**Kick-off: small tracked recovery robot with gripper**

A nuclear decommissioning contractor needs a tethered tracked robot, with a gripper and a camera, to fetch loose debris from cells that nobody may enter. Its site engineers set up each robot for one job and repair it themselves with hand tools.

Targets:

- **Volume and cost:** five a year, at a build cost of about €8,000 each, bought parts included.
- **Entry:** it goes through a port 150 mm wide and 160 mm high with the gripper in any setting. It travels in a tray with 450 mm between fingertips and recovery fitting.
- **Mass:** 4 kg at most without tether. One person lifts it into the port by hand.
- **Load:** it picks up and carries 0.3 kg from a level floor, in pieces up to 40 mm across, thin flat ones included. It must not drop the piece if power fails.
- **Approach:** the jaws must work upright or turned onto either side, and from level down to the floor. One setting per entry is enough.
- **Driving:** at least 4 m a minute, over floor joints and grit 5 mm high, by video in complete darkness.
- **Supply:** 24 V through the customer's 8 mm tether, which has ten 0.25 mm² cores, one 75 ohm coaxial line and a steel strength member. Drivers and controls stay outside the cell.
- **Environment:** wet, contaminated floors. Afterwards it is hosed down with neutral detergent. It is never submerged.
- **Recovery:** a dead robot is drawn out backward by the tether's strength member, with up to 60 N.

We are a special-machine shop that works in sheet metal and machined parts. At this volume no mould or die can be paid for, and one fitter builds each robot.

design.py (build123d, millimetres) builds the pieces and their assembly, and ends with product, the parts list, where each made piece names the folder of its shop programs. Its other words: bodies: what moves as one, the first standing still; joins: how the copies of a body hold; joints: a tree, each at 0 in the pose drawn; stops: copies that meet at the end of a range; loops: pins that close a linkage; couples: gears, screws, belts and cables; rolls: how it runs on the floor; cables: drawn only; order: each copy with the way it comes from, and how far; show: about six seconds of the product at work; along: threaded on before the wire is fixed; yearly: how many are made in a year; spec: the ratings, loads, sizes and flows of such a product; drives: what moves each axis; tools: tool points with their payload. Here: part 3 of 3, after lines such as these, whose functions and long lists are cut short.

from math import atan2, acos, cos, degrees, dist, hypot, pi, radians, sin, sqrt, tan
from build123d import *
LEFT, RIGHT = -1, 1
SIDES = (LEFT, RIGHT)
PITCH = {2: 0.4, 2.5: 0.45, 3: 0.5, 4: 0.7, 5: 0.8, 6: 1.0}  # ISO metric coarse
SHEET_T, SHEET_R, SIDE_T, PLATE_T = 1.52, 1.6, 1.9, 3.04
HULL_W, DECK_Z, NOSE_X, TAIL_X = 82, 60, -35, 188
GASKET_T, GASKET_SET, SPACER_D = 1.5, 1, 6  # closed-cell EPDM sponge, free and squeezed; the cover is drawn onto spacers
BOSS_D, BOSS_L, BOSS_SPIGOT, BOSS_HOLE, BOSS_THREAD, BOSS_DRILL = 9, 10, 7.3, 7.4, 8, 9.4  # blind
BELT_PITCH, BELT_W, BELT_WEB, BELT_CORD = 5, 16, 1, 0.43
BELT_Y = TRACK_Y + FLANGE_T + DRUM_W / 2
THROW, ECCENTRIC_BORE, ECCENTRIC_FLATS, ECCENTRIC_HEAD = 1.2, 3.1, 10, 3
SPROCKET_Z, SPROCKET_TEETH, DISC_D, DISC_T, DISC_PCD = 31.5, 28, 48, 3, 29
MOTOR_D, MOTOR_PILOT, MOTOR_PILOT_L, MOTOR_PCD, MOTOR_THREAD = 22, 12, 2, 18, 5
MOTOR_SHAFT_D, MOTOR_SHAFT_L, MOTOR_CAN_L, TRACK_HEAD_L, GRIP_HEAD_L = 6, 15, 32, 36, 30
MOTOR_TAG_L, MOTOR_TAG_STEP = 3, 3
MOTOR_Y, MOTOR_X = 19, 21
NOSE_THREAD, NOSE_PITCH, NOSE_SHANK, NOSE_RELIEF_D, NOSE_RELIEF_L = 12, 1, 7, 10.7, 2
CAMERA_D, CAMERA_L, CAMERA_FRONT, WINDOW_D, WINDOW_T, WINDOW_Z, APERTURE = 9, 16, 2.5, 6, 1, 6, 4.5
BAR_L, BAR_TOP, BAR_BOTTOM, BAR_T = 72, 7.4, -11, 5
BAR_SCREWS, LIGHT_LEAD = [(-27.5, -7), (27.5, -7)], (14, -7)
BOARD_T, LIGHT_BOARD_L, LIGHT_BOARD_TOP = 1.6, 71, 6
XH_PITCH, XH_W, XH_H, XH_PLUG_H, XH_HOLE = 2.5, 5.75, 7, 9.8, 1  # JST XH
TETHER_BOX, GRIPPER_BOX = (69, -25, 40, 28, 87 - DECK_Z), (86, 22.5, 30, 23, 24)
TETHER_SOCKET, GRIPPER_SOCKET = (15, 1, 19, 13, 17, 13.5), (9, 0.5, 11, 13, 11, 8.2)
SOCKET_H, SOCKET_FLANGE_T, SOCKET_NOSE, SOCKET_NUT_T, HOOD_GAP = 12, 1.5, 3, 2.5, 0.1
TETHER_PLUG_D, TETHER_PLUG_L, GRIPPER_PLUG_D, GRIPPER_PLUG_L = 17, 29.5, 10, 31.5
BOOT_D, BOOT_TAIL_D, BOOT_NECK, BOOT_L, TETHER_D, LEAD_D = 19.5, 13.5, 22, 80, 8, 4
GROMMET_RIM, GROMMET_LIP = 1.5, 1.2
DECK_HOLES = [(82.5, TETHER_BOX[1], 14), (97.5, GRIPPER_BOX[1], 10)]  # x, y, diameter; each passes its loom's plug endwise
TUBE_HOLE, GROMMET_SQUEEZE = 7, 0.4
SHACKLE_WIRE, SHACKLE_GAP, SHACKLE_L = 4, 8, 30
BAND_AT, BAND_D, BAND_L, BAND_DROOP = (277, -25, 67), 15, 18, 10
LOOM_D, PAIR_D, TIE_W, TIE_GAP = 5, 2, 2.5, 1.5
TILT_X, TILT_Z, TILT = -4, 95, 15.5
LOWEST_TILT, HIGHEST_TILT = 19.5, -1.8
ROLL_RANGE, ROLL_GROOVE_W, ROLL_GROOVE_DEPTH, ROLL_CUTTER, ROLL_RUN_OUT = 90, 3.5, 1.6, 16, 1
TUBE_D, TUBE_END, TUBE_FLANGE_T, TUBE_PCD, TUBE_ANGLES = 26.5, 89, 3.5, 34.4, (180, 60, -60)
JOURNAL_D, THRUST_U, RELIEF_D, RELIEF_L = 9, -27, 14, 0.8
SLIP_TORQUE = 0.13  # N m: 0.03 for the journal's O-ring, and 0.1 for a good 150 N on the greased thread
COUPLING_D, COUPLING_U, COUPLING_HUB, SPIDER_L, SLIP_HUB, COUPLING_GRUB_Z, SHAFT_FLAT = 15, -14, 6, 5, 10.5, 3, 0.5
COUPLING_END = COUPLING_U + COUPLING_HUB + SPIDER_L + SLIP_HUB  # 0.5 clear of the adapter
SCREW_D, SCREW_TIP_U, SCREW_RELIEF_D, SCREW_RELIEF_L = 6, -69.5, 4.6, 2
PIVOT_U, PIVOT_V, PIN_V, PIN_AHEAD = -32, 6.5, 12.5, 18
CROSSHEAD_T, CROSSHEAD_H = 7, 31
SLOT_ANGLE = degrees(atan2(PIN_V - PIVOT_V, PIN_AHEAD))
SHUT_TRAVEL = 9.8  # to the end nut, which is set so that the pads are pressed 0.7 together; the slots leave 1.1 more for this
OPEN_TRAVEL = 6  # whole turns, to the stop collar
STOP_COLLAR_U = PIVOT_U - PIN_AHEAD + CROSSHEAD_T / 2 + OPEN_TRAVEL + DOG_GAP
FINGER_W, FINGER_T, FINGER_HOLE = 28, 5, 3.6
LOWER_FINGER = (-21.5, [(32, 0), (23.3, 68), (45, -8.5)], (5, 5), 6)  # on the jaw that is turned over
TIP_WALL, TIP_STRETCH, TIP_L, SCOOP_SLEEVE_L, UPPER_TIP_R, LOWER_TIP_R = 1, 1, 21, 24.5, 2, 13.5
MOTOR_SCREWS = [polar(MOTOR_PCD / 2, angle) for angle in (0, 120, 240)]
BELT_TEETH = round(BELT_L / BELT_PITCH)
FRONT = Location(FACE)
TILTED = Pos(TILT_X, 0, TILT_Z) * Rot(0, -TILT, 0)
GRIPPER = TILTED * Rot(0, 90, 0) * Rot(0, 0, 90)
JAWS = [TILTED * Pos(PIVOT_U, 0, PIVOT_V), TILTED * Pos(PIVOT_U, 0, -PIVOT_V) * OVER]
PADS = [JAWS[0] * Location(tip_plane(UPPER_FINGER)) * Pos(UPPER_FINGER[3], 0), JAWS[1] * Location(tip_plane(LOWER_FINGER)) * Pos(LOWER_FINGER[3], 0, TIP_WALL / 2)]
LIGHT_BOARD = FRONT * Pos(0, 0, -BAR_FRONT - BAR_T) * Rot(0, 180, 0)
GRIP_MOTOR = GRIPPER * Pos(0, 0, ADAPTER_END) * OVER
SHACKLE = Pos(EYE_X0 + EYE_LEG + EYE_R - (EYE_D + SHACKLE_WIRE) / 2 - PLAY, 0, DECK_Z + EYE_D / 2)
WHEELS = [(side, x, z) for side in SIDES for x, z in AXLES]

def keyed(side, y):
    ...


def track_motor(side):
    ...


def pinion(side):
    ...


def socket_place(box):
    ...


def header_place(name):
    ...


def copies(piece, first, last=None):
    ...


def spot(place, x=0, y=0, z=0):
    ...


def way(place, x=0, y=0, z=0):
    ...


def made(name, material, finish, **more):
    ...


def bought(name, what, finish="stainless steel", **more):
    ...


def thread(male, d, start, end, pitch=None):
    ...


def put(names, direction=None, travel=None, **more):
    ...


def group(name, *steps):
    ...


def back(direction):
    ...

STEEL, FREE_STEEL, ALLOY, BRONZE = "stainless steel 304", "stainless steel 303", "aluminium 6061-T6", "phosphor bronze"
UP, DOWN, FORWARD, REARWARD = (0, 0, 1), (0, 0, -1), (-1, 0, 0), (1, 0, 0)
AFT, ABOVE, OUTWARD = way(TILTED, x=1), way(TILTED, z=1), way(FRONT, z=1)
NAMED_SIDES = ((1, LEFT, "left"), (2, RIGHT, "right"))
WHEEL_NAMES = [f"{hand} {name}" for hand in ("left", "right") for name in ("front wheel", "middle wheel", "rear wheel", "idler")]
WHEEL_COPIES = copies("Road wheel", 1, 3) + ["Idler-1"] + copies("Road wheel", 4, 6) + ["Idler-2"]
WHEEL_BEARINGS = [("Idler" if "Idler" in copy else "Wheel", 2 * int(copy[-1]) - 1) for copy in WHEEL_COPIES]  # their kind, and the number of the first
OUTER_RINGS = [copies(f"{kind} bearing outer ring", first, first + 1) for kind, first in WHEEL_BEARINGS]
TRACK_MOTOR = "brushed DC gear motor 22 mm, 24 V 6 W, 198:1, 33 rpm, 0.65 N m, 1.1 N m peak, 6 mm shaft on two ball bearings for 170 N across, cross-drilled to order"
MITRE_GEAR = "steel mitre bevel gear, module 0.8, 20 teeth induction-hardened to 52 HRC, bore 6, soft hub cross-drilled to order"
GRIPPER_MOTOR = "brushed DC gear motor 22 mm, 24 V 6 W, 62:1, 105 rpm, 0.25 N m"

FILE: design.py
COUPLING = f"miniature jaw coupling with friction slip hub, {COUPLING_D} x {COUPLING_END - COUPLING_U}, bores 6, set to {SLIP_TORQUE} N m"
MOTOR_THREADS = [thread(False, 2, (x, y, 0), (x, y, -MOTOR_THREAD)) for x, y in MOTOR_SCREWS]
TILT_UP, TILT_DOWN = HIGHEST_TILT - TILT, LOWEST_TILT - TILT
SHOW_TILT = 3  # wide open, the scoop then just clears the floor

PIECES = dict([
    *[made(name, STEEL, "stainless steel") for name in (
        "Deck", "Side plate", "Bottom frame", "Board standoff", "Idler boss", "Stub axle", "Belt guide", "Tow eye", "Tether box hood", "Gripper box hood",
        "Tether box front", "Gripper box front", "Tether socket plate", "Gripper socket plate", "Box lug", "Tilt bracket", "Collar", "Jaw")],
    made("Blind boss", STEEL, "stainless steel", threads=[thread(False, 5, (0, 0, SIDE_T), (0, 0, SIDE_T - BOSS_THREAD))]),
    made("Lead screw", FREE_STEEL, "stainless steel", threads=[thread(True, SCREW_D, (0, 0, STOP_COLLAR_U - SCREW_RELIEF_L), (0, 0, SCREW_TIP_U))]),
    made("Crosshead", BRONZE, "nickel", threads=[thread(False, SCREW_D, (0, 0, CROSSHEAD_T / 2), (0, 0, -CROSSHEAD_T / 2))]),
    made("Camera nose", ALLOY, "black anodised aluminium", threads=[thread(True, NOSE_THREAD, (0, 0, -NOSE_RELIEF_L), (0, 0, -NOSE_SHANK), NOSE_PITCH)]),
    made("Light bar", ALLOY, "aluminium", threads=[thread(False, NOSE_THREAD, (0, 0, BAR_T + GASKET_SET), (0, 0, 0), NOSE_PITCH)]),
    *[made(name, FREE_STEEL, "stainless steel") for name in ("Output shaft", "Axle washer", "Idler", "Idler eccentric", "Idler spacer", "Road wheel")],
    *[made(name, ALLOY, "aluminium") for name in ("Sprocket", "Sprocket flange", "Sprocket disc", "Bottom cover", "Bearing housing", "Motor mount", "Gripper body", "Motor tube", "Motor adapter", "Spacer sleeve")],
    *[made(name, "foam", "black rubber") for name in ("Cover gasket", "Light gasket")],
    made("Tip sleeve", "rubber EPDM", "black rubber"),
    *[made(name, "PC", "clear") for name in ("Upper finger", "Lower finger")],
    *[made(name, "FR4", "green plastic") for name in ("Light board", "Junction board")],
    *[made(name, BRONZE, "bronze") for name in ("Jaw bush", "Friction washer")],
    made("Stop collar", FREE_STEEL, "stainless steel"),
    made("Scoop sleeve", "rubber EPDM", "black rubber"),
    *[bought(name, what) for name, what in (
        ("Cover screw", "ISO10642 M3x8"), ("Box screw", "ISO4762 M2x4"), ("Light board screw", "ISO4762 M2.5x6"), ("Junction board screw", "ISO4762 M3x6"),
        ("Motor screw", "ISO4762 M2x8"), ("Housing screw", "ISO4762 M3x10"), ("Sprocket set screw", "ISO4026 M3x6"), ("Disc screw", "ISO10642 M4x10"),
        ("Axle screw", "ISO4762 M3x6"), ("Bracket washer", "ISO7089 M5"), ("Bracket screw", "ISO7380 M5x10"), ("Tilt screw", "ISO4762 M4x8"),
        ("Tilt stop screw", "ISO4762 M4x8"), ("Stop collar set screw", "ISO4026 M2x3"),
        ("Lock screw", "ISO4762 M3x6"), ("Tube screw", "ISO4762 M3x10"), ("Adapter set screw", "ISO4026 M3x8"), ("Coupling set screw", "ISO4026 M3x4"),
        ("End nut", "ISO4032 M6"), ("Jaw washer", "ISO7089 M3"), ("Jaw screw", "ISO4762 M3x8"), ("Finger screw", "ISO4762 M3x8"), ("E-clip", "DIN6799 5"),
        ("Idler screw", "ISO4762 M3x25"), ("Idler bearing outer ring", "BEARING 698"), ("Idler bearing inner ring", "BEARING 698"),
        ("Wheel bearing outer ring", "BEARING 626"), ("Wheel bearing inner ring", "BEARING 626"), ("Thrust bearing outer ring", "BEARING 626"),
        ("Thrust bearing inner ring", "BEARING 626"), ("Shaft bearing outer ring", "BEARING 688"), ("Shaft bearing inner ring", "BEARING 688"))],
    bought("Cover spacer", "shim ring DIN 988 3 x 6 x 1", material=STEEL),
    bought("Gear pin", "spring pin 2 x 12, ISO 8752", material="stainless spring steel 301"),
    bought("Key", "parallel key DIN 6885 AB 2 x 2 x 10", material=STEEL),
    bought("Wheel circlip", "internal circlip DIN 472 19 x 1", material="stainless spring steel 301", flexible=True),
    bought("Housing circlip", "inverted internal circlip JV 16 x 1", material="stainless spring steel 301", flexible=True),
    bought("Flange O-ring", "ORING 25x1.5", "black rubber", material="rubber EPDM"),
    bought("Journal O-ring", "ORING 6.5x1.5", "black rubber", material="rubber EPDM"),
    bought("Lip seal", "double-lip radial shaft seal 10 x 16 x 4, form AS, with stainless spring", "black rubber", material="rubber NBR"),
    bought("Mitre gear", MITRE_GEAR, "steel", material="steel C45"),
    bought("Track belt", f"double-sided timing belt T5 DL {BELT_TEETH * BELT_PITCH} x {BELT_W}, polyurethane", "#85867c rubber", material="TPU"),
    bought("Track motor", TRACK_MOTOR, "steel", grams=118, threads=MOTOR_THREADS),
    bought("Track motor shaft", TRACK_MOTOR, "steel", grams=6),
    bought("Gripper motor", GRIPPER_MOTOR, "steel", grams=104, threads=MOTOR_THREADS),
    bought("Gripper motor shaft", GRIPPER_MOTOR, "steel", grams=6),
    *[bought(name, COUPLING, "aluminium", material=ALLOY, threads=[thread(False, 3, (COUPLING_D / 2, 0, COUPLING_GRUB_Z), (MOTOR_SHAFT_D / 2, 0, COUPLING_GRUB_Z))])
      for name in ("Coupling hub", "Slip hub")],
    bought("Coupling spider", COUPLING, "red plastic", material="TPU"),
    bought("Camera", "miniature colour video camera 9 x 16 with two flats, 12 V 0.6 W, composite output", "black plastic", grams=4),
    bought("Camera window", "glass window 6 x 1", "clear", material="glass"),
    bought("LED", "white LED lamp 5 mm, 3.1 V 20 mA", "white plastic", grams=0.3),
    bought("Tether header", "JST XH header B12B-XH-A, 3 A", "white plastic", material="PA6"),
    bought("Camera header", "JST XH header B3B-XH-A, 3 A", "white plastic", material="PA6"),
    bought("Header", "JST XH header B2B-XH-A, 3 A", "white plastic", material="PA6"),
    bought("Tether loom plug", "JST XH plug XHP-12, 3 A", "white plastic", material="PA6"),
    bought("Camera plug", "JST XH plug XHP-3, 3 A", "white plastic", material="PA6"),
    bought("Header plug", "JST XH plug XHP-2, 3 A", "white plastic", material="PA6"),

    *[piece for name, (d, pitch, *_), what, grams in (("Tether", TETHER_SOCKET, "10 contacts of 5 A and one 75 ohm coaxial", (11, 38)), ("Gripper", GRIPPER_SOCKET, "2 contacts of 5 A", (4, 11)))
      for piece in (bought(f"{name} socket", f"keyed watertight push-pull socket for back-panel mounting, {what}", "chrome", grams=grams[0],
                           threads=[thread(True, d, (0, 0, -SHEET_T), (0, 0, SOCKET_NOSE), pitch)]),
                    bought(f"{name} socket nut", f"panel nut M{d} x {pitch}", "chrome", material="brass C360", threads=[thread(False, d, (0, 0, 0), (0, 0, SOCKET_NUT_T), pitch)]),
                    bought(f"{name} plug", f"keyed push-pull cable plug, {what}", "chrome", grams=grams[1]))],
    bought("Tether boot", "heat-shrink strain relief boot for 8 mm cable", "black rubber", material="rubber EPDM"),
    bought("Lead boot", "bend relief boot for 4 mm cable", "black rubber", material="rubber EPDM"),
    bought("Lead tie", "cable tie 2.5 mm, cut short", "black plastic", material="PA6"),
    bought("Tether band", "band of self-amalgamating tape", "black rubber", material="rubber EPDM"),
    *[bought(f"{name} grommet", f"slit cable grommet for a {hole[2]} mm hole", "black rubber", material="rubber EPDM") for name, hole in zip(("Tether", "Gripper"), DECK_HOLES)],
    bought("Tube grommet", f"sealing grommet for a {TUBE_HOLE} mm hole and a {LEAD_D} mm cable", "black rubber", material="rubber EPDM"),
    bought("Shackle bow", "long D shackle bow, 4 mm, 8 x 32 inside", material="stainless steel 316", threads=[thread(False, 4, (0, 0, -SHACKLE_GAP / 2), (0, 0, -SHACKLE_GAP / 2 - SHACKLE_WIRE))]),
    bought("Shackle pin", "shackle eye pin M4", material="stainless steel 316", threads=[thread(True, 4, (0, 0, -SHACKLE_GAP - 2), (0, 0, -SHACKLE_GAP - 2 * SHACKLE_WIRE))]),
    bought("Name plate", "self-adhesive domed name plate 66 x 20, blank", "#e8793a plastic", material="PET"),
])

BODIES = {
    "hull": [],
    **{f"{hand} sprocket": [f"{piece}-{n}" for piece in ("Output shaft", "Key", "Sprocket", "Sprocket flange", "Sprocket set screw", "Sprocket disc")] + copies("Mitre gear", n + 2)
       + copies("Gear pin", n + 2) + copies("Disc screw", 3 * n - 2, 3 * n) + copies("Shaft bearing inner ring", 2 * n - 1, 2 * n) for n, _, hand in NAMED_SIDES},
    **{f"{hand} pinion": [f"Track motor shaft-{n}", f"Mitre gear-{n}", f"Gear pin-{n}"] for n, _, hand in NAMED_SIDES},
    **{name: [copy, f"Wheel circlip-{n}", *rings] for n, (name, copy, rings) in enumerate(zip(WHEEL_NAMES, WHEEL_COPIES, OUTER_RINGS), 1)},
    "shackle": ["Shackle bow-1", "Shackle pin-1"],
    "collar": ["Collar-1", "Lock screw-1"] + copies("Tilt screw", 1, 2) + copies("Friction washer", 1, 2),
    "gripper": [f"{piece}-1" for piece in ("Gripper body", "Motor tube", "Flange O-ring", "Tube grommet", "Lead tie", "Motor adapter", "Adapter set screw", "Gripper motor", "Spacer sleeve")]
    + copies("Tube screw", 1, 3) + copies("Motor screw", 7, 9) + copies("Thrust bearing outer ring", 1, 2) + [c for piece in ("Jaw bush", "Jaw washer", "Jaw screw") for c in copies(piece, 1, 4)],
    "lead screw": [f"{piece}-1" for piece in ("Lead screw", "E-clip", "Journal O-ring", "Stop collar", "Stop collar set screw", "End nut", "Coupling hub", "Coupling spider", "Slip hub", "Gripper motor shaft")]
    + [c for piece in ("Coupling set screw", "Thrust bearing inner ring") for c in copies(piece, 1, 2)],
    "crosshead": ["Crosshead-1"] + [c for piece in ("Jaw bush", "Jaw washer", "Jaw screw") for c in copies(piece, 5, 8)],
    "upper jaw": ["Jaw-1", "Upper finger-1", "Tip sleeve-1"] + copies("Finger screw", 1, 2),
    "lower jaw": ["Jaw-2", "Lower finger-1", "Scoop sleeve-1"] + copies("Finger screw", 3, 4),
}

# All welds are TIG, and those of hull and boxes run all round.
JOINS = [
    *[[copy, "Deck-1", "weld"] for copy in copies("Side plate", 1, 2) + copies("Board standoff", 1, 4) + copies("Box lug", 1, 2) + ["Blind boss-1", "Bottom frame-1", "Tow eye-1"]],
    *[[copy, f"Side plate-{n}", "weld"] for n in (1, 2)
      for copy in copies("Stub axle", 3 * n - 2, 3 * n) + copies("Belt guide", 2 * n - 1, 2 * n) + ["Idler boss-1", "Bottom frame-1"]],
    *[[*pair, "weld"] for box in ("Tether", "Gripper")
      for pair in ((f"{box} socket plate-1", "Deck-1"), (f"{box} box hood-1", "Deck-1"), (f"{box} box hood-1", f"{box} socket plate-1"))],
    *[[f"{box} plug-1", f"{box} socket-1", "press"] for box in ("Tether", "Gripper")],  # they latch, and let go when the sleeve is pulled
    ["Tether boot-1", "Tether plug-1", "glue"], ["Lead boot-1", "Gripper plug-1", "glue"], ["Name plate-1", "Deck-1", "glue"],
    ["Camera window-1", "Camera nose-1", "glue"],
    *[[copy, "Collar-1", "glue"] for copy in copies("Friction washer", 1, 2)],
    *[[f"Idler spacer-{n}", f"Idler eccentric-{n}", "glue"] for n in (1, 2)],
    *[[f"Sprocket flange-{n}", f"Sprocket-{n}", "press"] for n in (1, 2)],
    *[[copy, "Light board-1", "solder"] for copy in copies("LED", 1, 6)],
    *[[copy, "Junction board-1", "solder"] for copy in copies("Header", 1, 4) + ["Tether header-1", "Camera header-1"]],
    *[[f"Header plug-{n}", f"Header-{n}", "press"] for n in range(1, 5)], ["Tether loom plug-1", "Tether header-1", "press"], ["Camera plug-1", "Camera header-1", "press"],
    *[[f"Gear pin-{n}", f"Mitre gear-{n}", "press"] for n in range(1, 5)],
    *[[f"Lip seal-{n}", f"Bearing housing-{n}", "press"] for n in (1, 2)],
    *[[ring_copy, f"Output shaft-{n}", "press"] for n in (1, 2) for ring_copy in copies("Shaft bearing inner ring", 2 * n - 1, 2 * n)],
    *[[ring_copy, copy, "press"] for copy, rings in zip(WHEEL_COPIES, OUTER_RINGS) for ring_copy in rings],
    *[[ring_copy, "Lead screw-1", "press"] for ring_copy in copies("Thrust bearing inner ring", 1, 2)],
    ["Tip sleeve-1", "Upper finger-1", "press"], ["Scoop sleeve-1", "Lower finger-1", "press"],  # stretched on
]

# These are screwed, with an anaerobic compound that hand tools undo: it seals the holes into hull and gripper, and locks what turns or shakes.
SEALED = [
    *[(copy, "Bottom frame-1") for copy in copies("Cover screw", 1, 10)], ("Camera nose-1", "Light bar-1"), ("Camera nose-1", "Deck-1"), ("Adapter set screw-1", "Gripper body-1"),
    *[(copy, f"Bearing housing-{n}") for n in (1, 2) for copy in copies("Housing screw", 3 * n - 2, 3 * n) + [f"Side plate-{n}"]],
]
# These are bedded in neutral silicone, which a knife parts.
BEDDED = [
    *[pair for box in ("Tether", "Gripper") for pair in ((f"{box} box front-1", f"{box} box hood-1"), (f"{box} box front-1", "Deck-1"), (f"{box} socket-1", f"{box} socket plate-1"))],
    *[(f"Box screw-{n}", f"{box} box front-1") for n, box in ((1, "Tether"), (2, "Gripper"))], ("Camera-1", "Light board-1"),
]
# The finger screws have a polyamide patch instead (DIN 267-28), since the compound crazes polycarbonate; so have the tilt screws, which are slackened for each new setting.
LOCKED = [
    *[(f"Axle screw-{n}", f"Stub axle-{n}") for n in range(1, 7)], *[(f"Idler screw-{n}", "Idler boss-1") for n in (1, 2)],
    *[(copy, f"Sprocket-{n}") for n in (1, 2) for copy in copies("Disc screw", 3 * n - 2, 3 * n) + [f"Sprocket set screw-{n}"]],
    *[(f"Motor screw-{k + 1}", motor) for k, motor in enumerate(["Track motor-1"] * 3 + ["Track motor-2"] * 3 + ["Gripper motor-1"] * 3)],
    ("Tilt stop screw-1", "Tilt bracket-1"), ("Stop collar set screw-1", "Stop collar-1"), ("Stop collar-1", "Lead screw-1"),
    ("Coupling set screw-1", "Coupling hub-1"), ("Coupling set screw-2", "Slip hub-1"),
    *[(f"Jaw screw-{n}", "Gripper body-1" if n <= 4 else "Crosshead-1") for n in range(1, 9)], ("End nut-1", "Lead screw-1"), ("Bracket screw-1", "Blind boss-1"),
]
JOINS += [[*pair, "glue"] for pair in SEALED + BEDDED + LOCKED]


def jaw_angle(travel):
    """Degrees by which each jaw has closed when the crosshead has gone forward so far."""
    return SLOT_ANGLE - degrees(atan2(PIN_V - PIVOT_V, PIN_AHEAD + travel))


def hinge(name, on, moves, at, axis=(0, -1, 0), **more):
    return {"name": name, "type": "hinge", "on": on, "moves": moves, "at": list(at), "axis": list(axis), **more}


TURN = 360 / PITCH[SCREW_D]
JOINTS = [
    *[hinge(f"{hand} track", "hull", f"{hand} sprocket", (0, side * BELT_Y, SPROCKET_Z)) for _, side, hand in NAMED_SIDES],
    *[hinge(f"{hand} pinion", "hull", f"{hand} pinion", spot(track_motor(side)), REARWARD) for _, side, hand in NAMED_SIDES],
    *[hinge(name, "hull", name, (x, side * BELT_Y, z)) for name, (side, x, z) in zip(WHEEL_NAMES, WHEELS)],
    hinge("shackle", "hull", "shackle", spot(SHACKLE), UP, slack=True),
    # The tilt is set with the jaws wide open; at the stop the scoop then lies under a millimetre below the tracks, for an uneven floor.
    hinge("tilt", "hull", "collar", spot(TILTED), range=[TILT_UP, TILT_DOWN], holds_by=["Friction washer-1", "Tilt bracket-1"], lifted=True),
    hinge("gripper roll", "collar", "gripper", spot(TILTED), AFT, range=[-ROLL_RANGE, ROLL_RANGE], holds_by=["Lock screw-1", "Gripper body-1"]),
    hinge("jaw screw", "gripper", "lead screw", spot(TILTED, THRUST_U), AFT, range=[-OPEN_TRAVEL * TURN, SHUT_TRAVEL * TURN]),
    {"name": "crosshead", "type": "slide", "on": "gripper", "moves": "crosshead", "at": spot(TILTED, PIVOT_U - PIN_AHEAD), "axis": back(AFT), "range": [-OPEN_TRAVEL, SHUT_TRAVEL]},
    *[hinge(name, "gripper", name, spot(place), way(place, y=-1), range=[jaw_angle(-OPEN_TRAVEL), jaw_angle(SHUT_TRAVEL)]) for name, place in zip(("upper jaw", "lower jaw"), JAWS)],
]


def bearing(kind, n, direction, travel):
    return put([f"{kind} bearing outer ring-{n}", f"{kind} bearing inner ring-{n}"], direction, travel)


def drive_steps(n, side, hand):
    out, inward = (0, side, 0), (0, -side, 0)
    return [
        group(f"{hand} motor", put(f"Motor mount-{n}"), put([f"Track motor-{n}", f"Track motor shaft-{n}"], REARWARD, 20), put(copies("Motor screw", 3 * n - 2, 3 * n), FORWARD, 35),
              put(f"Mitre gear-{n}", FORWARD, 35), put(f"Gear pin-{n}", way(pinion(side), x=1), 25)),
        put(f"@{hand} motor", path=[[0, -side * 10.5, 0], [24, 0, 0], [0, 0, -50]]),
        group(f"{hand} shaft", put(f"Bearing housing-{n}"), bearing("Shaft", 2 * n - 1, out, 20), bearing("Shaft", 2 * n, out, 15), put(f"Housing circlip-{n}", out, 10),
              put(f"Output shaft-{n}", out, 30), put(f"Lip seal-{n}", out, 20), put(f"Mitre gear-{n + 2}", inward, 15), put(f"Gear pin-{n + 2}", way(keyed(side, 0), x=1), 25)),
        put(f"@{hand} shaft", out, 25), put(copies("Housing screw", 3 * n - 2, 3 * n), out, 25),  # the gears' teeth are packed with clinging MoS2 grease
    ]


def wheel_steps(k, out):
    kind, first = WHEEL_BEARINGS[k]
    return [put(WHEEL_COPIES[k]), bearing(kind, first, out, 20), bearing(kind, first + 1, out, 15), put(f"Wheel circlip-{k + 1}", out, 10)]


def track_steps(n, side, hand):
    out, idler = (0, side, 0), 4 * n - 1
    return [
        group(f"{hand} sprocket", put(f"Sprocket-{n}"), put(f"Sprocket flange-{n}", back(out), 10)),
        put(f"Key-{n}", out, 12), put(f"@{hand} sprocket", out, 25), put(f"Sprocket set screw-{n}", way(keyed(side, 0), x=1), 30),
        *[step for k in range(idler - 3, idler) for step in (group(WHEEL_NAMES[k], *wheel_steps(k, out)), put(f"@{WHEEL_NAMES[k]}", out, 25))],
        put(copies("Axle washer", 3 * n - 2, 3 * n), out, 10), put(copies("Axle screw", 3 * n - 2, 3 * n), out, 15),
        # With the idler off, the belt is laid slack round sprocket and wheels and into the guides. The idler goes into its loop, and is slid back to its screw.
        put(f"Track belt-{n}", in_place="wound"),
        group(WHEEL_NAMES[idler], *wheel_steps(idler, out), put(f"Idler eccentric-{n}", out, 20), put(f"Idler spacer-{n}", back(out), 10)),
        put(f"@{WHEEL_NAMES[idler]}", path=[[-2 * THROW, 0, 0], [0, side * 25, 0]]), put(f"Idler screw-{n}", out, 30),
        put(f"Sprocket disc-{n}", out, 10), put(copies("Disc screw", 3 * n - 2, 3 * n), out, 15),
    ]


def side_steps(n, side, hand):
    out = (0, side, 0)
    return [group(f"{hand} side", put(f"Side plate-{n}"), put(copies("Stub axle", 3 * n - 2, 3 * n) + copies("Belt guide", 2 * n - 1, 2 * n), out, 5)),
            put(f"@{hand} side", out, 20)]


ORDER = [
    put("Deck-1"), put(["Blind boss-1"] + copies("Board standoff", 1, 4), DOWN, 10),
    put(copies("Box lug", 1, 2) + ["Tow eye-1", "Tether socket plate-1", "Gripper socket plate-1"], UP, 10), put(["Tether box hood-1", "Gripper box hood-1"], UP, 30),
    *side_steps(*NAMED_SIDES[0]), put("Idler boss-1", (0, RIGHT, 0), 90), *side_steps(*NAMED_SIDES[1]),
    put("Bottom frame-1", DOWN, 10),  # the last weld; the keel is then milled flat and tapped
    group("lights", put("Light bar-1"), put(copies("LED", 1, 6), back(OUTWARD), 15), put("Light board-1", back(OUTWARD), 5),
          put(copies("Light board screw", 1, 2), back(OUTWARD), 10), put(copies("Light gasket", 1, 2), OUTWARD, 10)),
    # The lights go in before the track motors, and come out only after them.
    put("@lights", path=[way(FRONT, z=-5.3), [6, 0, -11], [32, 0, 0], [0, 0, -50]]), put("Camera-1", OUTWARD, 25),
    group("nose", put("Camera nose-1"), put("Camera window-1", back(OUTWARD), 15)), put("@nose", OUTWARD, 20),
    # Each socket goes in through the front of its box with its loom and plug on, and the slit grommet is put round the loom.
    put("Tether socket-1", path=[[-6, 0, 0], [0, 0, 3.4], [-45, 0, 0]]), put("Gripper socket-1", FORWARD, 40),
    put(["Tether socket nut-1", "Gripper socket nut-1"], REARWARD, 10), put(["Tether grommet-1", "Gripper grommet-1"], DOWN, 10),
    *[step for named in NAMED_SIDES for step in drive_steps(*named)],
    group("junction", put("Junction board-1"), put(copies("Header", 1, 4) + ["Tether header-1", "Camera header-1"], DOWN, 10)),
    put("@junction", DOWN, 55), put(copies("Junction board screw", 1, 4), DOWN, 50), put(copies("Header plug", 1, 4) + ["Tether loom plug-1", "Camera plug-1"], DOWN, 45),
    put(["Tether box front-1", "Gripper box front-1"], FORWARD, 10), put(copies("Box screw", 1, 2), FORWARD, 10), put("Name plate-1", UP, 5),
    group("gasket", put("Cover gasket-1"), put(copies("Cover spacer", 1, 10), DOWN, 5)), put("@gasket", DOWN, 8), put("Bottom cover-1", DOWN, 5), put(copies("Cover screw", 1, 10), DOWN, 10),
    *[step for named in NAMED_SIDES for step in track_steps(*named)],
    put("Tilt bracket-1", UP, 10), put("Bracket washer-1", UP, 45), put("Bracket screw-1", UP, 55),
    group("screw", put("Lead screw-1"), put("Journal O-ring-1", AFT, 30), bearing("Thrust", 1, AFT, 25), bearing("Thrust", 2, AFT, 20), put("E-clip-1", way(GRIPPER, x=-1), 12),
          put("Coupling hub-1", AFT, 10), put("Coupling set screw-1", way(GRIPPER, x=1), 10), put("Coupling spider-1", AFT, 10)),
    group("gripper motor", put("Motor adapter-1"), put(["Gripper motor-1", "Gripper motor shaft-1"], AFT, 20), put(copies("Motor screw", 7, 9), back(AFT), 20),
          put("Slip hub-1", back(AFT), 10), put("Coupling set screw-2", way(GRIPPER, x=1), 10)),
    group("tube", put("Motor tube-1"), put("Tube grommet-1", AFT, 10), put("Lead tie-1", back(AFT), 80)),
    group("collar", put("Collar-1"), *[put(f"Friction washer-{n}", (0, side, 0), 5) for n, side, _ in NAMED_SIDES]),
    group("gripper", put("Gripper body-1"), put("@screw", AFT, 90), put("Spacer sleeve-1", AFT, 35), put("@gripper motor", AFT, 25), put("Adapter set screw-1", back(ABOVE), 15),
          put("Flange O-ring-1", AFT, 75), put("@tube", AFT, 75), put(copies("Tube screw", 1, 3), AFT, 85),
          put("@collar", back(AFT), 80), put("Lock screw-1", ABOVE, 10), put("Stop collar-1", back(AFT), 40), put("Crosshead-1", back(AFT), 30),
          put("Stop collar set screw-1", way(GRIPPER, x=1), 15), put("End nut-1", back(AFT), 10),
          *[step for n, name, sleeve, outward in ((1, "Upper", "Tip", ABOVE), (2, "Lower", "Scoop", back(ABOVE))) for step in (
              group(f"{name} jaw", put(f"Jaw-{n}"), put(f"{name} finger-1", outward, 10), put(copies("Finger screw", 2 * n - 1, 2 * n), outward, 12),
                    put(f"{sleeve} sleeve-1", way(PADS[n - 1], x=1), 45)),  # the sleeves stretch by a tenth at most on their way
              put(f"@{name} jaw", outward, 25))],
          *[put([f"{piece}-{k}" for k in (2 * n - 1, 2 * n, 2 * n + 3, 2 * n + 4)], (0, side, 0), 12) for piece in ("Jaw bush", "Jaw washer", "Jaw screw") for n, side, _ in NAMED_SIDES]),
    put("@gripper", UP, 60), *[put(f"Tilt screw-{n}", (0, side, 0), 10) for n, side, _ in NAMED_SIDES], put("Tilt stop screw-1", (0, RIGHT, 0), 10),
    group("tether", put("Tether plug-1"), put("Tether boot-1", REARWARD, 10)), put("@tether", REARWARD, 20),
    group("gripper lead", put("Gripper plug-1"), put("Lead boot-1", REARWARD, 10)), put("@gripper lead", REARWARD, 20),
    put("Shackle bow-1", REARWARD, 15), put("Shackle pin-1", UP, 15), put("Tether band-1", in_place="wound"),
]


def cable(d, finish, *points):
    """Points are (place, direction) on the hull, or (body, place, direction)."""
    return {"d": d, "finish": finish, "through": [[point[0] if len(point) > 2 else "hull", list(point[-2]), list(point[-1])] for point in points]}


def to_plug(name):
    return spot(header_place(name), z=XH_PLUG_H), UP


def track_lead(side, hand):
    tags = spot(track_motor(side), z=-TRACK_HEAD_L - MOTOR_CAN_L - MOTOR_TAG_L)
    return cable(PAIR_D, "red plastic", (tags, REARWARD), ((95.5, side * MOTOR_Y, SPROCKET_Z), REARWARD), to_plug(f"{hand} motor"))


SOCKET_Z = DECK_Z + SOCKET_H
TETHER_Y, LEAD_Y = TETHER_BOX[1], GRIPPER_BOX[1]
TIP_AT = spot(PADS[1], SCOOP_SLEEVE_L, 0, -(FINGER_T + TIP_WALL) / 2)  # under the middle of the upper pad
TETHER_END = [(BAND_AT, (cos(radians(BAND_DROOP)), 0, -sin(radians(BAND_DROOP)))), ((400, TETHER_Y, 40), (1, 0, -0.25)), ((580, TETHER_Y, TETHER_D / 2), REARWARD)]

# Supply: the operator's console, left out, holds the 24 V 3 A supply, its fuse, the latching stop button that cuts all three drivers, and the drivers.
#   Left and right track motor: 24 V, 0.22 A at rated torque, each from a reversing driver limited to 0.35 A, the peak torque; tether cores 1-2 and 11-12, junction board J2 and J3.
#   Gripper motor: 24 V, 1.08 N m an ampere over 32 mA without load, from a reversing driver; cores 9-10, J4, the gripper socket and the black lead.
#     Opening is limited to 0.2 A, so the coupling slips, at 0.15 A, and the end nut lets go. Leaving the dogs takes only the O-ring's break-out, 0.06 N m at worst.
#     Closing is limited to 0.12 A, or 0.095 N m: 100 N on the screw, a grip of 11 N wide open and 40 N at most, 22 MPa in the upper finger.
#     Should that limit fail, the coupling slips at 60 N and 33 MPa.
#   Lights: 24 V 18 mA, dimmed at the console; cores 3-4, J5.
#   Camera: 24 V on cores 5-6, through the resettable fuse and the 12 V regulator of the junction board, 50 mA on J6; video goes back on the 75 ohm line, 7-8.
#   There are no brakes, encoders or fans. The tether's cores are 0.25 mm2 and the looms' 0.14; they and the plugs bear the 1.1 A of a stalled motor.
CABLES = [
    cable(TETHER_D, "#4f6fc4 plastic", (spot(socket_place(TETHER_BOX), z=SOCKET_NOSE + TETHER_PLUG_L), REARWARD), ((225, TETHER_Y, SOCKET_Z), REARWARD), *TETHER_END),
    cable(LEAD_D, "black rubber", (spot(socket_place(GRIPPER_BOX), z=SOCKET_NOSE + GRIPPER_PLUG_L), REARWARD), ((166, LEAD_Y, SOCKET_Z), REARWARD),
          ((181, 9, 73), (0, -1, 0.15)), ((166, -4, 77), (-1, 0, 0.2)), ((121, 2, 90), (-1, 0.1, 0.7)), ((100, 2, 112), (-1, -0.2, 1.4)),
          ("gripper", spot(TILTED, TUBE_END + GROMMET_LIP), back(AFT)), ("gripper", spot(GRIP_MOTOR, z=-GRIP_HEAD_L - MOTOR_CAN_L - MOTOR_TAG_L), back(AFT))),
    cable(LOOM_D, "grey plastic", (spot(socket_place(TETHER_BOX), z=-TETHER_SOCKET[3]), FORWARD), ((85, TETHER_Y, 67.5), (-1, 0, -1)), ((79.5, TETHER_Y, 57), (-0.1, 0, -1)),
          ((87.5, -33.5, 35.5), (1, -0.5, -0.8)), ((105, -31, 23.5), (1, 0.9, -0.6)), ((114, -13.5, 21.5), (0.2, 1, 0.3)), ((115, -4.5, 27.5), (0, 0.9, 1)), to_plug("tether")),
    cable(PAIR_D, "black plastic", (spot(socket_place(GRIPPER_BOX), z=-GRIPPER_SOCKET[3]), FORWARD), ((95.5, LEAD_Y, 67.5), (-0.5, 0, -1)), ((96.5, LEAD_Y, 53.5), (-0.1, 0.1, -1)),
          ((101, 28.5, 42.5), (1, 0.3, -0.6)), ((113, 23, 31.5), (0.1, -1, -0.5)), ((108.5, 14.5, 30), (-1, -0.8, 0.4)), to_plug("gripper")),
    track_lead(LEFT, "left"), track_lead(RIGHT, "right"),
    cable(PAIR_D, "white plastic", (spot(LIGHT_BOARD, -LIGHT_LEAD[0], LIGHT_LEAD[1], BOARD_T), back(OUTWARD)), ((-3, -11, 45), (1, 0.4, -0.1)), ((16, -4, 43), REARWARD),
          ((84, -4, 31.5), REARWARD), ((95.5, -7.5, 29.5), (1, -0.5, 0.2)), to_plug("lights")),
    cable(1.5, "black plastic", (spot(FRONT, z=CAMERA_FRONT - CAMERA_L), back(OUTWARD)), ((-10, 4, 53.5), (0.5, 1, 0)), ((-3, 8.5, 51.5), (1, 0, -0.3)), ((16, 3, 43), REARWARD),
          ((84, 3, 32), REARWARD), ((96, 1, 31.5), (1, -0.2, 0)), to_plug("camera")),
    # The tether's strength member comes out under the band and is made fast to the shackle, so that a pull passes the plug by.
    cable(1.5, "steel", ("shackle", spot(SHACKLE, SHACKLE_L + SHACKLE_GAP / 2 + SHACKLE_WIRE), (1, -0.5, 0)), ((BAND_AT[0] - BAND_L / 2, TETHER_Y + 5, BAND_AT[2] + 1.5), TETHER_END[0][1])),
]

product = {
    "name": "Tethered tracked crawler with gripper",
    "yearly": 5,
    "pieces": PIECES,
    "bodies": BODIES,
    "joins": JOINS,
    "joints": JOINTS,
    "stops": [{"joint": "gripper roll", "at": side * ROLL_RANGE, "between": ["Lock screw-1", "Gripper body-1"]} for side in SIDES]
    + [{"joint": "tilt", "at": TILT_UP, "between": ["Motor tube-1", "Tether box hood-1"]}, {"joint": "tilt", "at": TILT_DOWN, "between": ["Collar-1", "Tilt stop screw-1"]},
       {"joint": "crosshead", "at": SHUT_TRAVEL, "between": ["Crosshead-1", "End nut-1"]},
       {"joint": "crosshead", "at": -OPEN_TRAVEL, "between": ["Crosshead-1", "Stop collar-1"]}],
    "loops": [{"between": [name, "crosshead"], "type": "slot", "at": spot(place, -PIN_AHEAD, 0, PIN_V - PIVOT_V), "axis": [0, 1, 0],
               "along": way(place, -cos(radians(SLOT_ANGLE)), 0, sin(radians(SLOT_ANGLE)))} for name, place in zip(("upper jaw", "lower jaw"), JAWS)],
    "couples": [
        *[{"follows": f"{hand} pinion", "drive": f"{hand} track", "ratio": side, "between": [f"Mitre gear-{n}", f"Mitre gear-{n + 2}"]} for n, side, hand in NAMED_SIDES],
        *[{"follows": WHEEL_NAMES[k], "drive": f"{hand} track", "between": [WHEEL_COPIES[k], f"Sprocket-{n}"], "belt": f"Track belt-{n}"}
          for n, _, hand in NAMED_SIDES for k in range(4 * n - 4, 4 * n)],
        {"follows": "crosshead", "drive": "jaw screw", "ratio": 1 / TURN, "between": ["Crosshead-1", "Lead screw-1"]},
    ],
    "rolls": {"along": list(FORWARD), "wheels": [[name, copy] for name, copy in zip(WHEEL_NAMES, WHEEL_COPIES) if "wheel" in name], "driven_by": "left middle wheel"},
    "drives": [
        *[{"joint": f"{hand} track", "by": [f"Track motor-{n}", f"Track motor shaft-{n}"], "rated": 0.6, "peak": 1.0, "speed": 198} for n, _, hand in NAMED_SIDES],
        {"joint": "jaw screw", "by": ["Gripper motor-1", "Gripper motor shaft-1"], "rated": SLIP_TORQUE, "peak": SLIP_TORQUE, "speed": 630},
    ],
    "tools": [{"on": "Scoop sleeve-1", "at": TIP_AT, "payload_kg": 0.3}],
    "cables": CABLES,
    "order": ORDER,
    "show": [
        {"light": True, "seconds": 0.3},
        {"move": {"tilt": -TILT}, "seconds": 0.5},
        {"move": {"gripper roll": ROLL_RANGE}, "seconds": 0.6},
        {"move": {"gripper roll": 0}, "seconds": 0.6},
        {"move": {"tilt": SHOW_TILT, "jaw screw": -OPEN_TRAVEL * TURN}, "seconds": 0.8},
        {"move": {"left track": 360, "right track": 360}, "seconds": 1.3},
        {"move": {"jaw screw": SHUT_TRAVEL * TURN}, "seconds": 1.2},
        {"move": {"left track": 0, "right track": 0}, "seconds": 1.3},
    ],
    "spec": {
        "grams": 2900,
        "volts": 24,
        "work": [{"drive": "jaw screw", "by": "motor", "out": "crosshead", "travel": OPEN_TRAVEL + SHUT_TRAVEL, "newtons": 150, "rated": 1000 * SLIP_TORQUE}],
        "loads": [{"on": "Tow eye-1", "newtons": 60, "way": list(REARWARD)},  # twice its weight, when it is drawn back on the recovery line
                  {"on": "Lower finger-1", "newtons": 28, "way": list(REARWARD), "at": spot(PADS[1], LOWER_FINGER[1][-1][0] - LOWER_FINGER[3], 0, -FINGER_T / 2)}],  # the tracks' push
    },
}
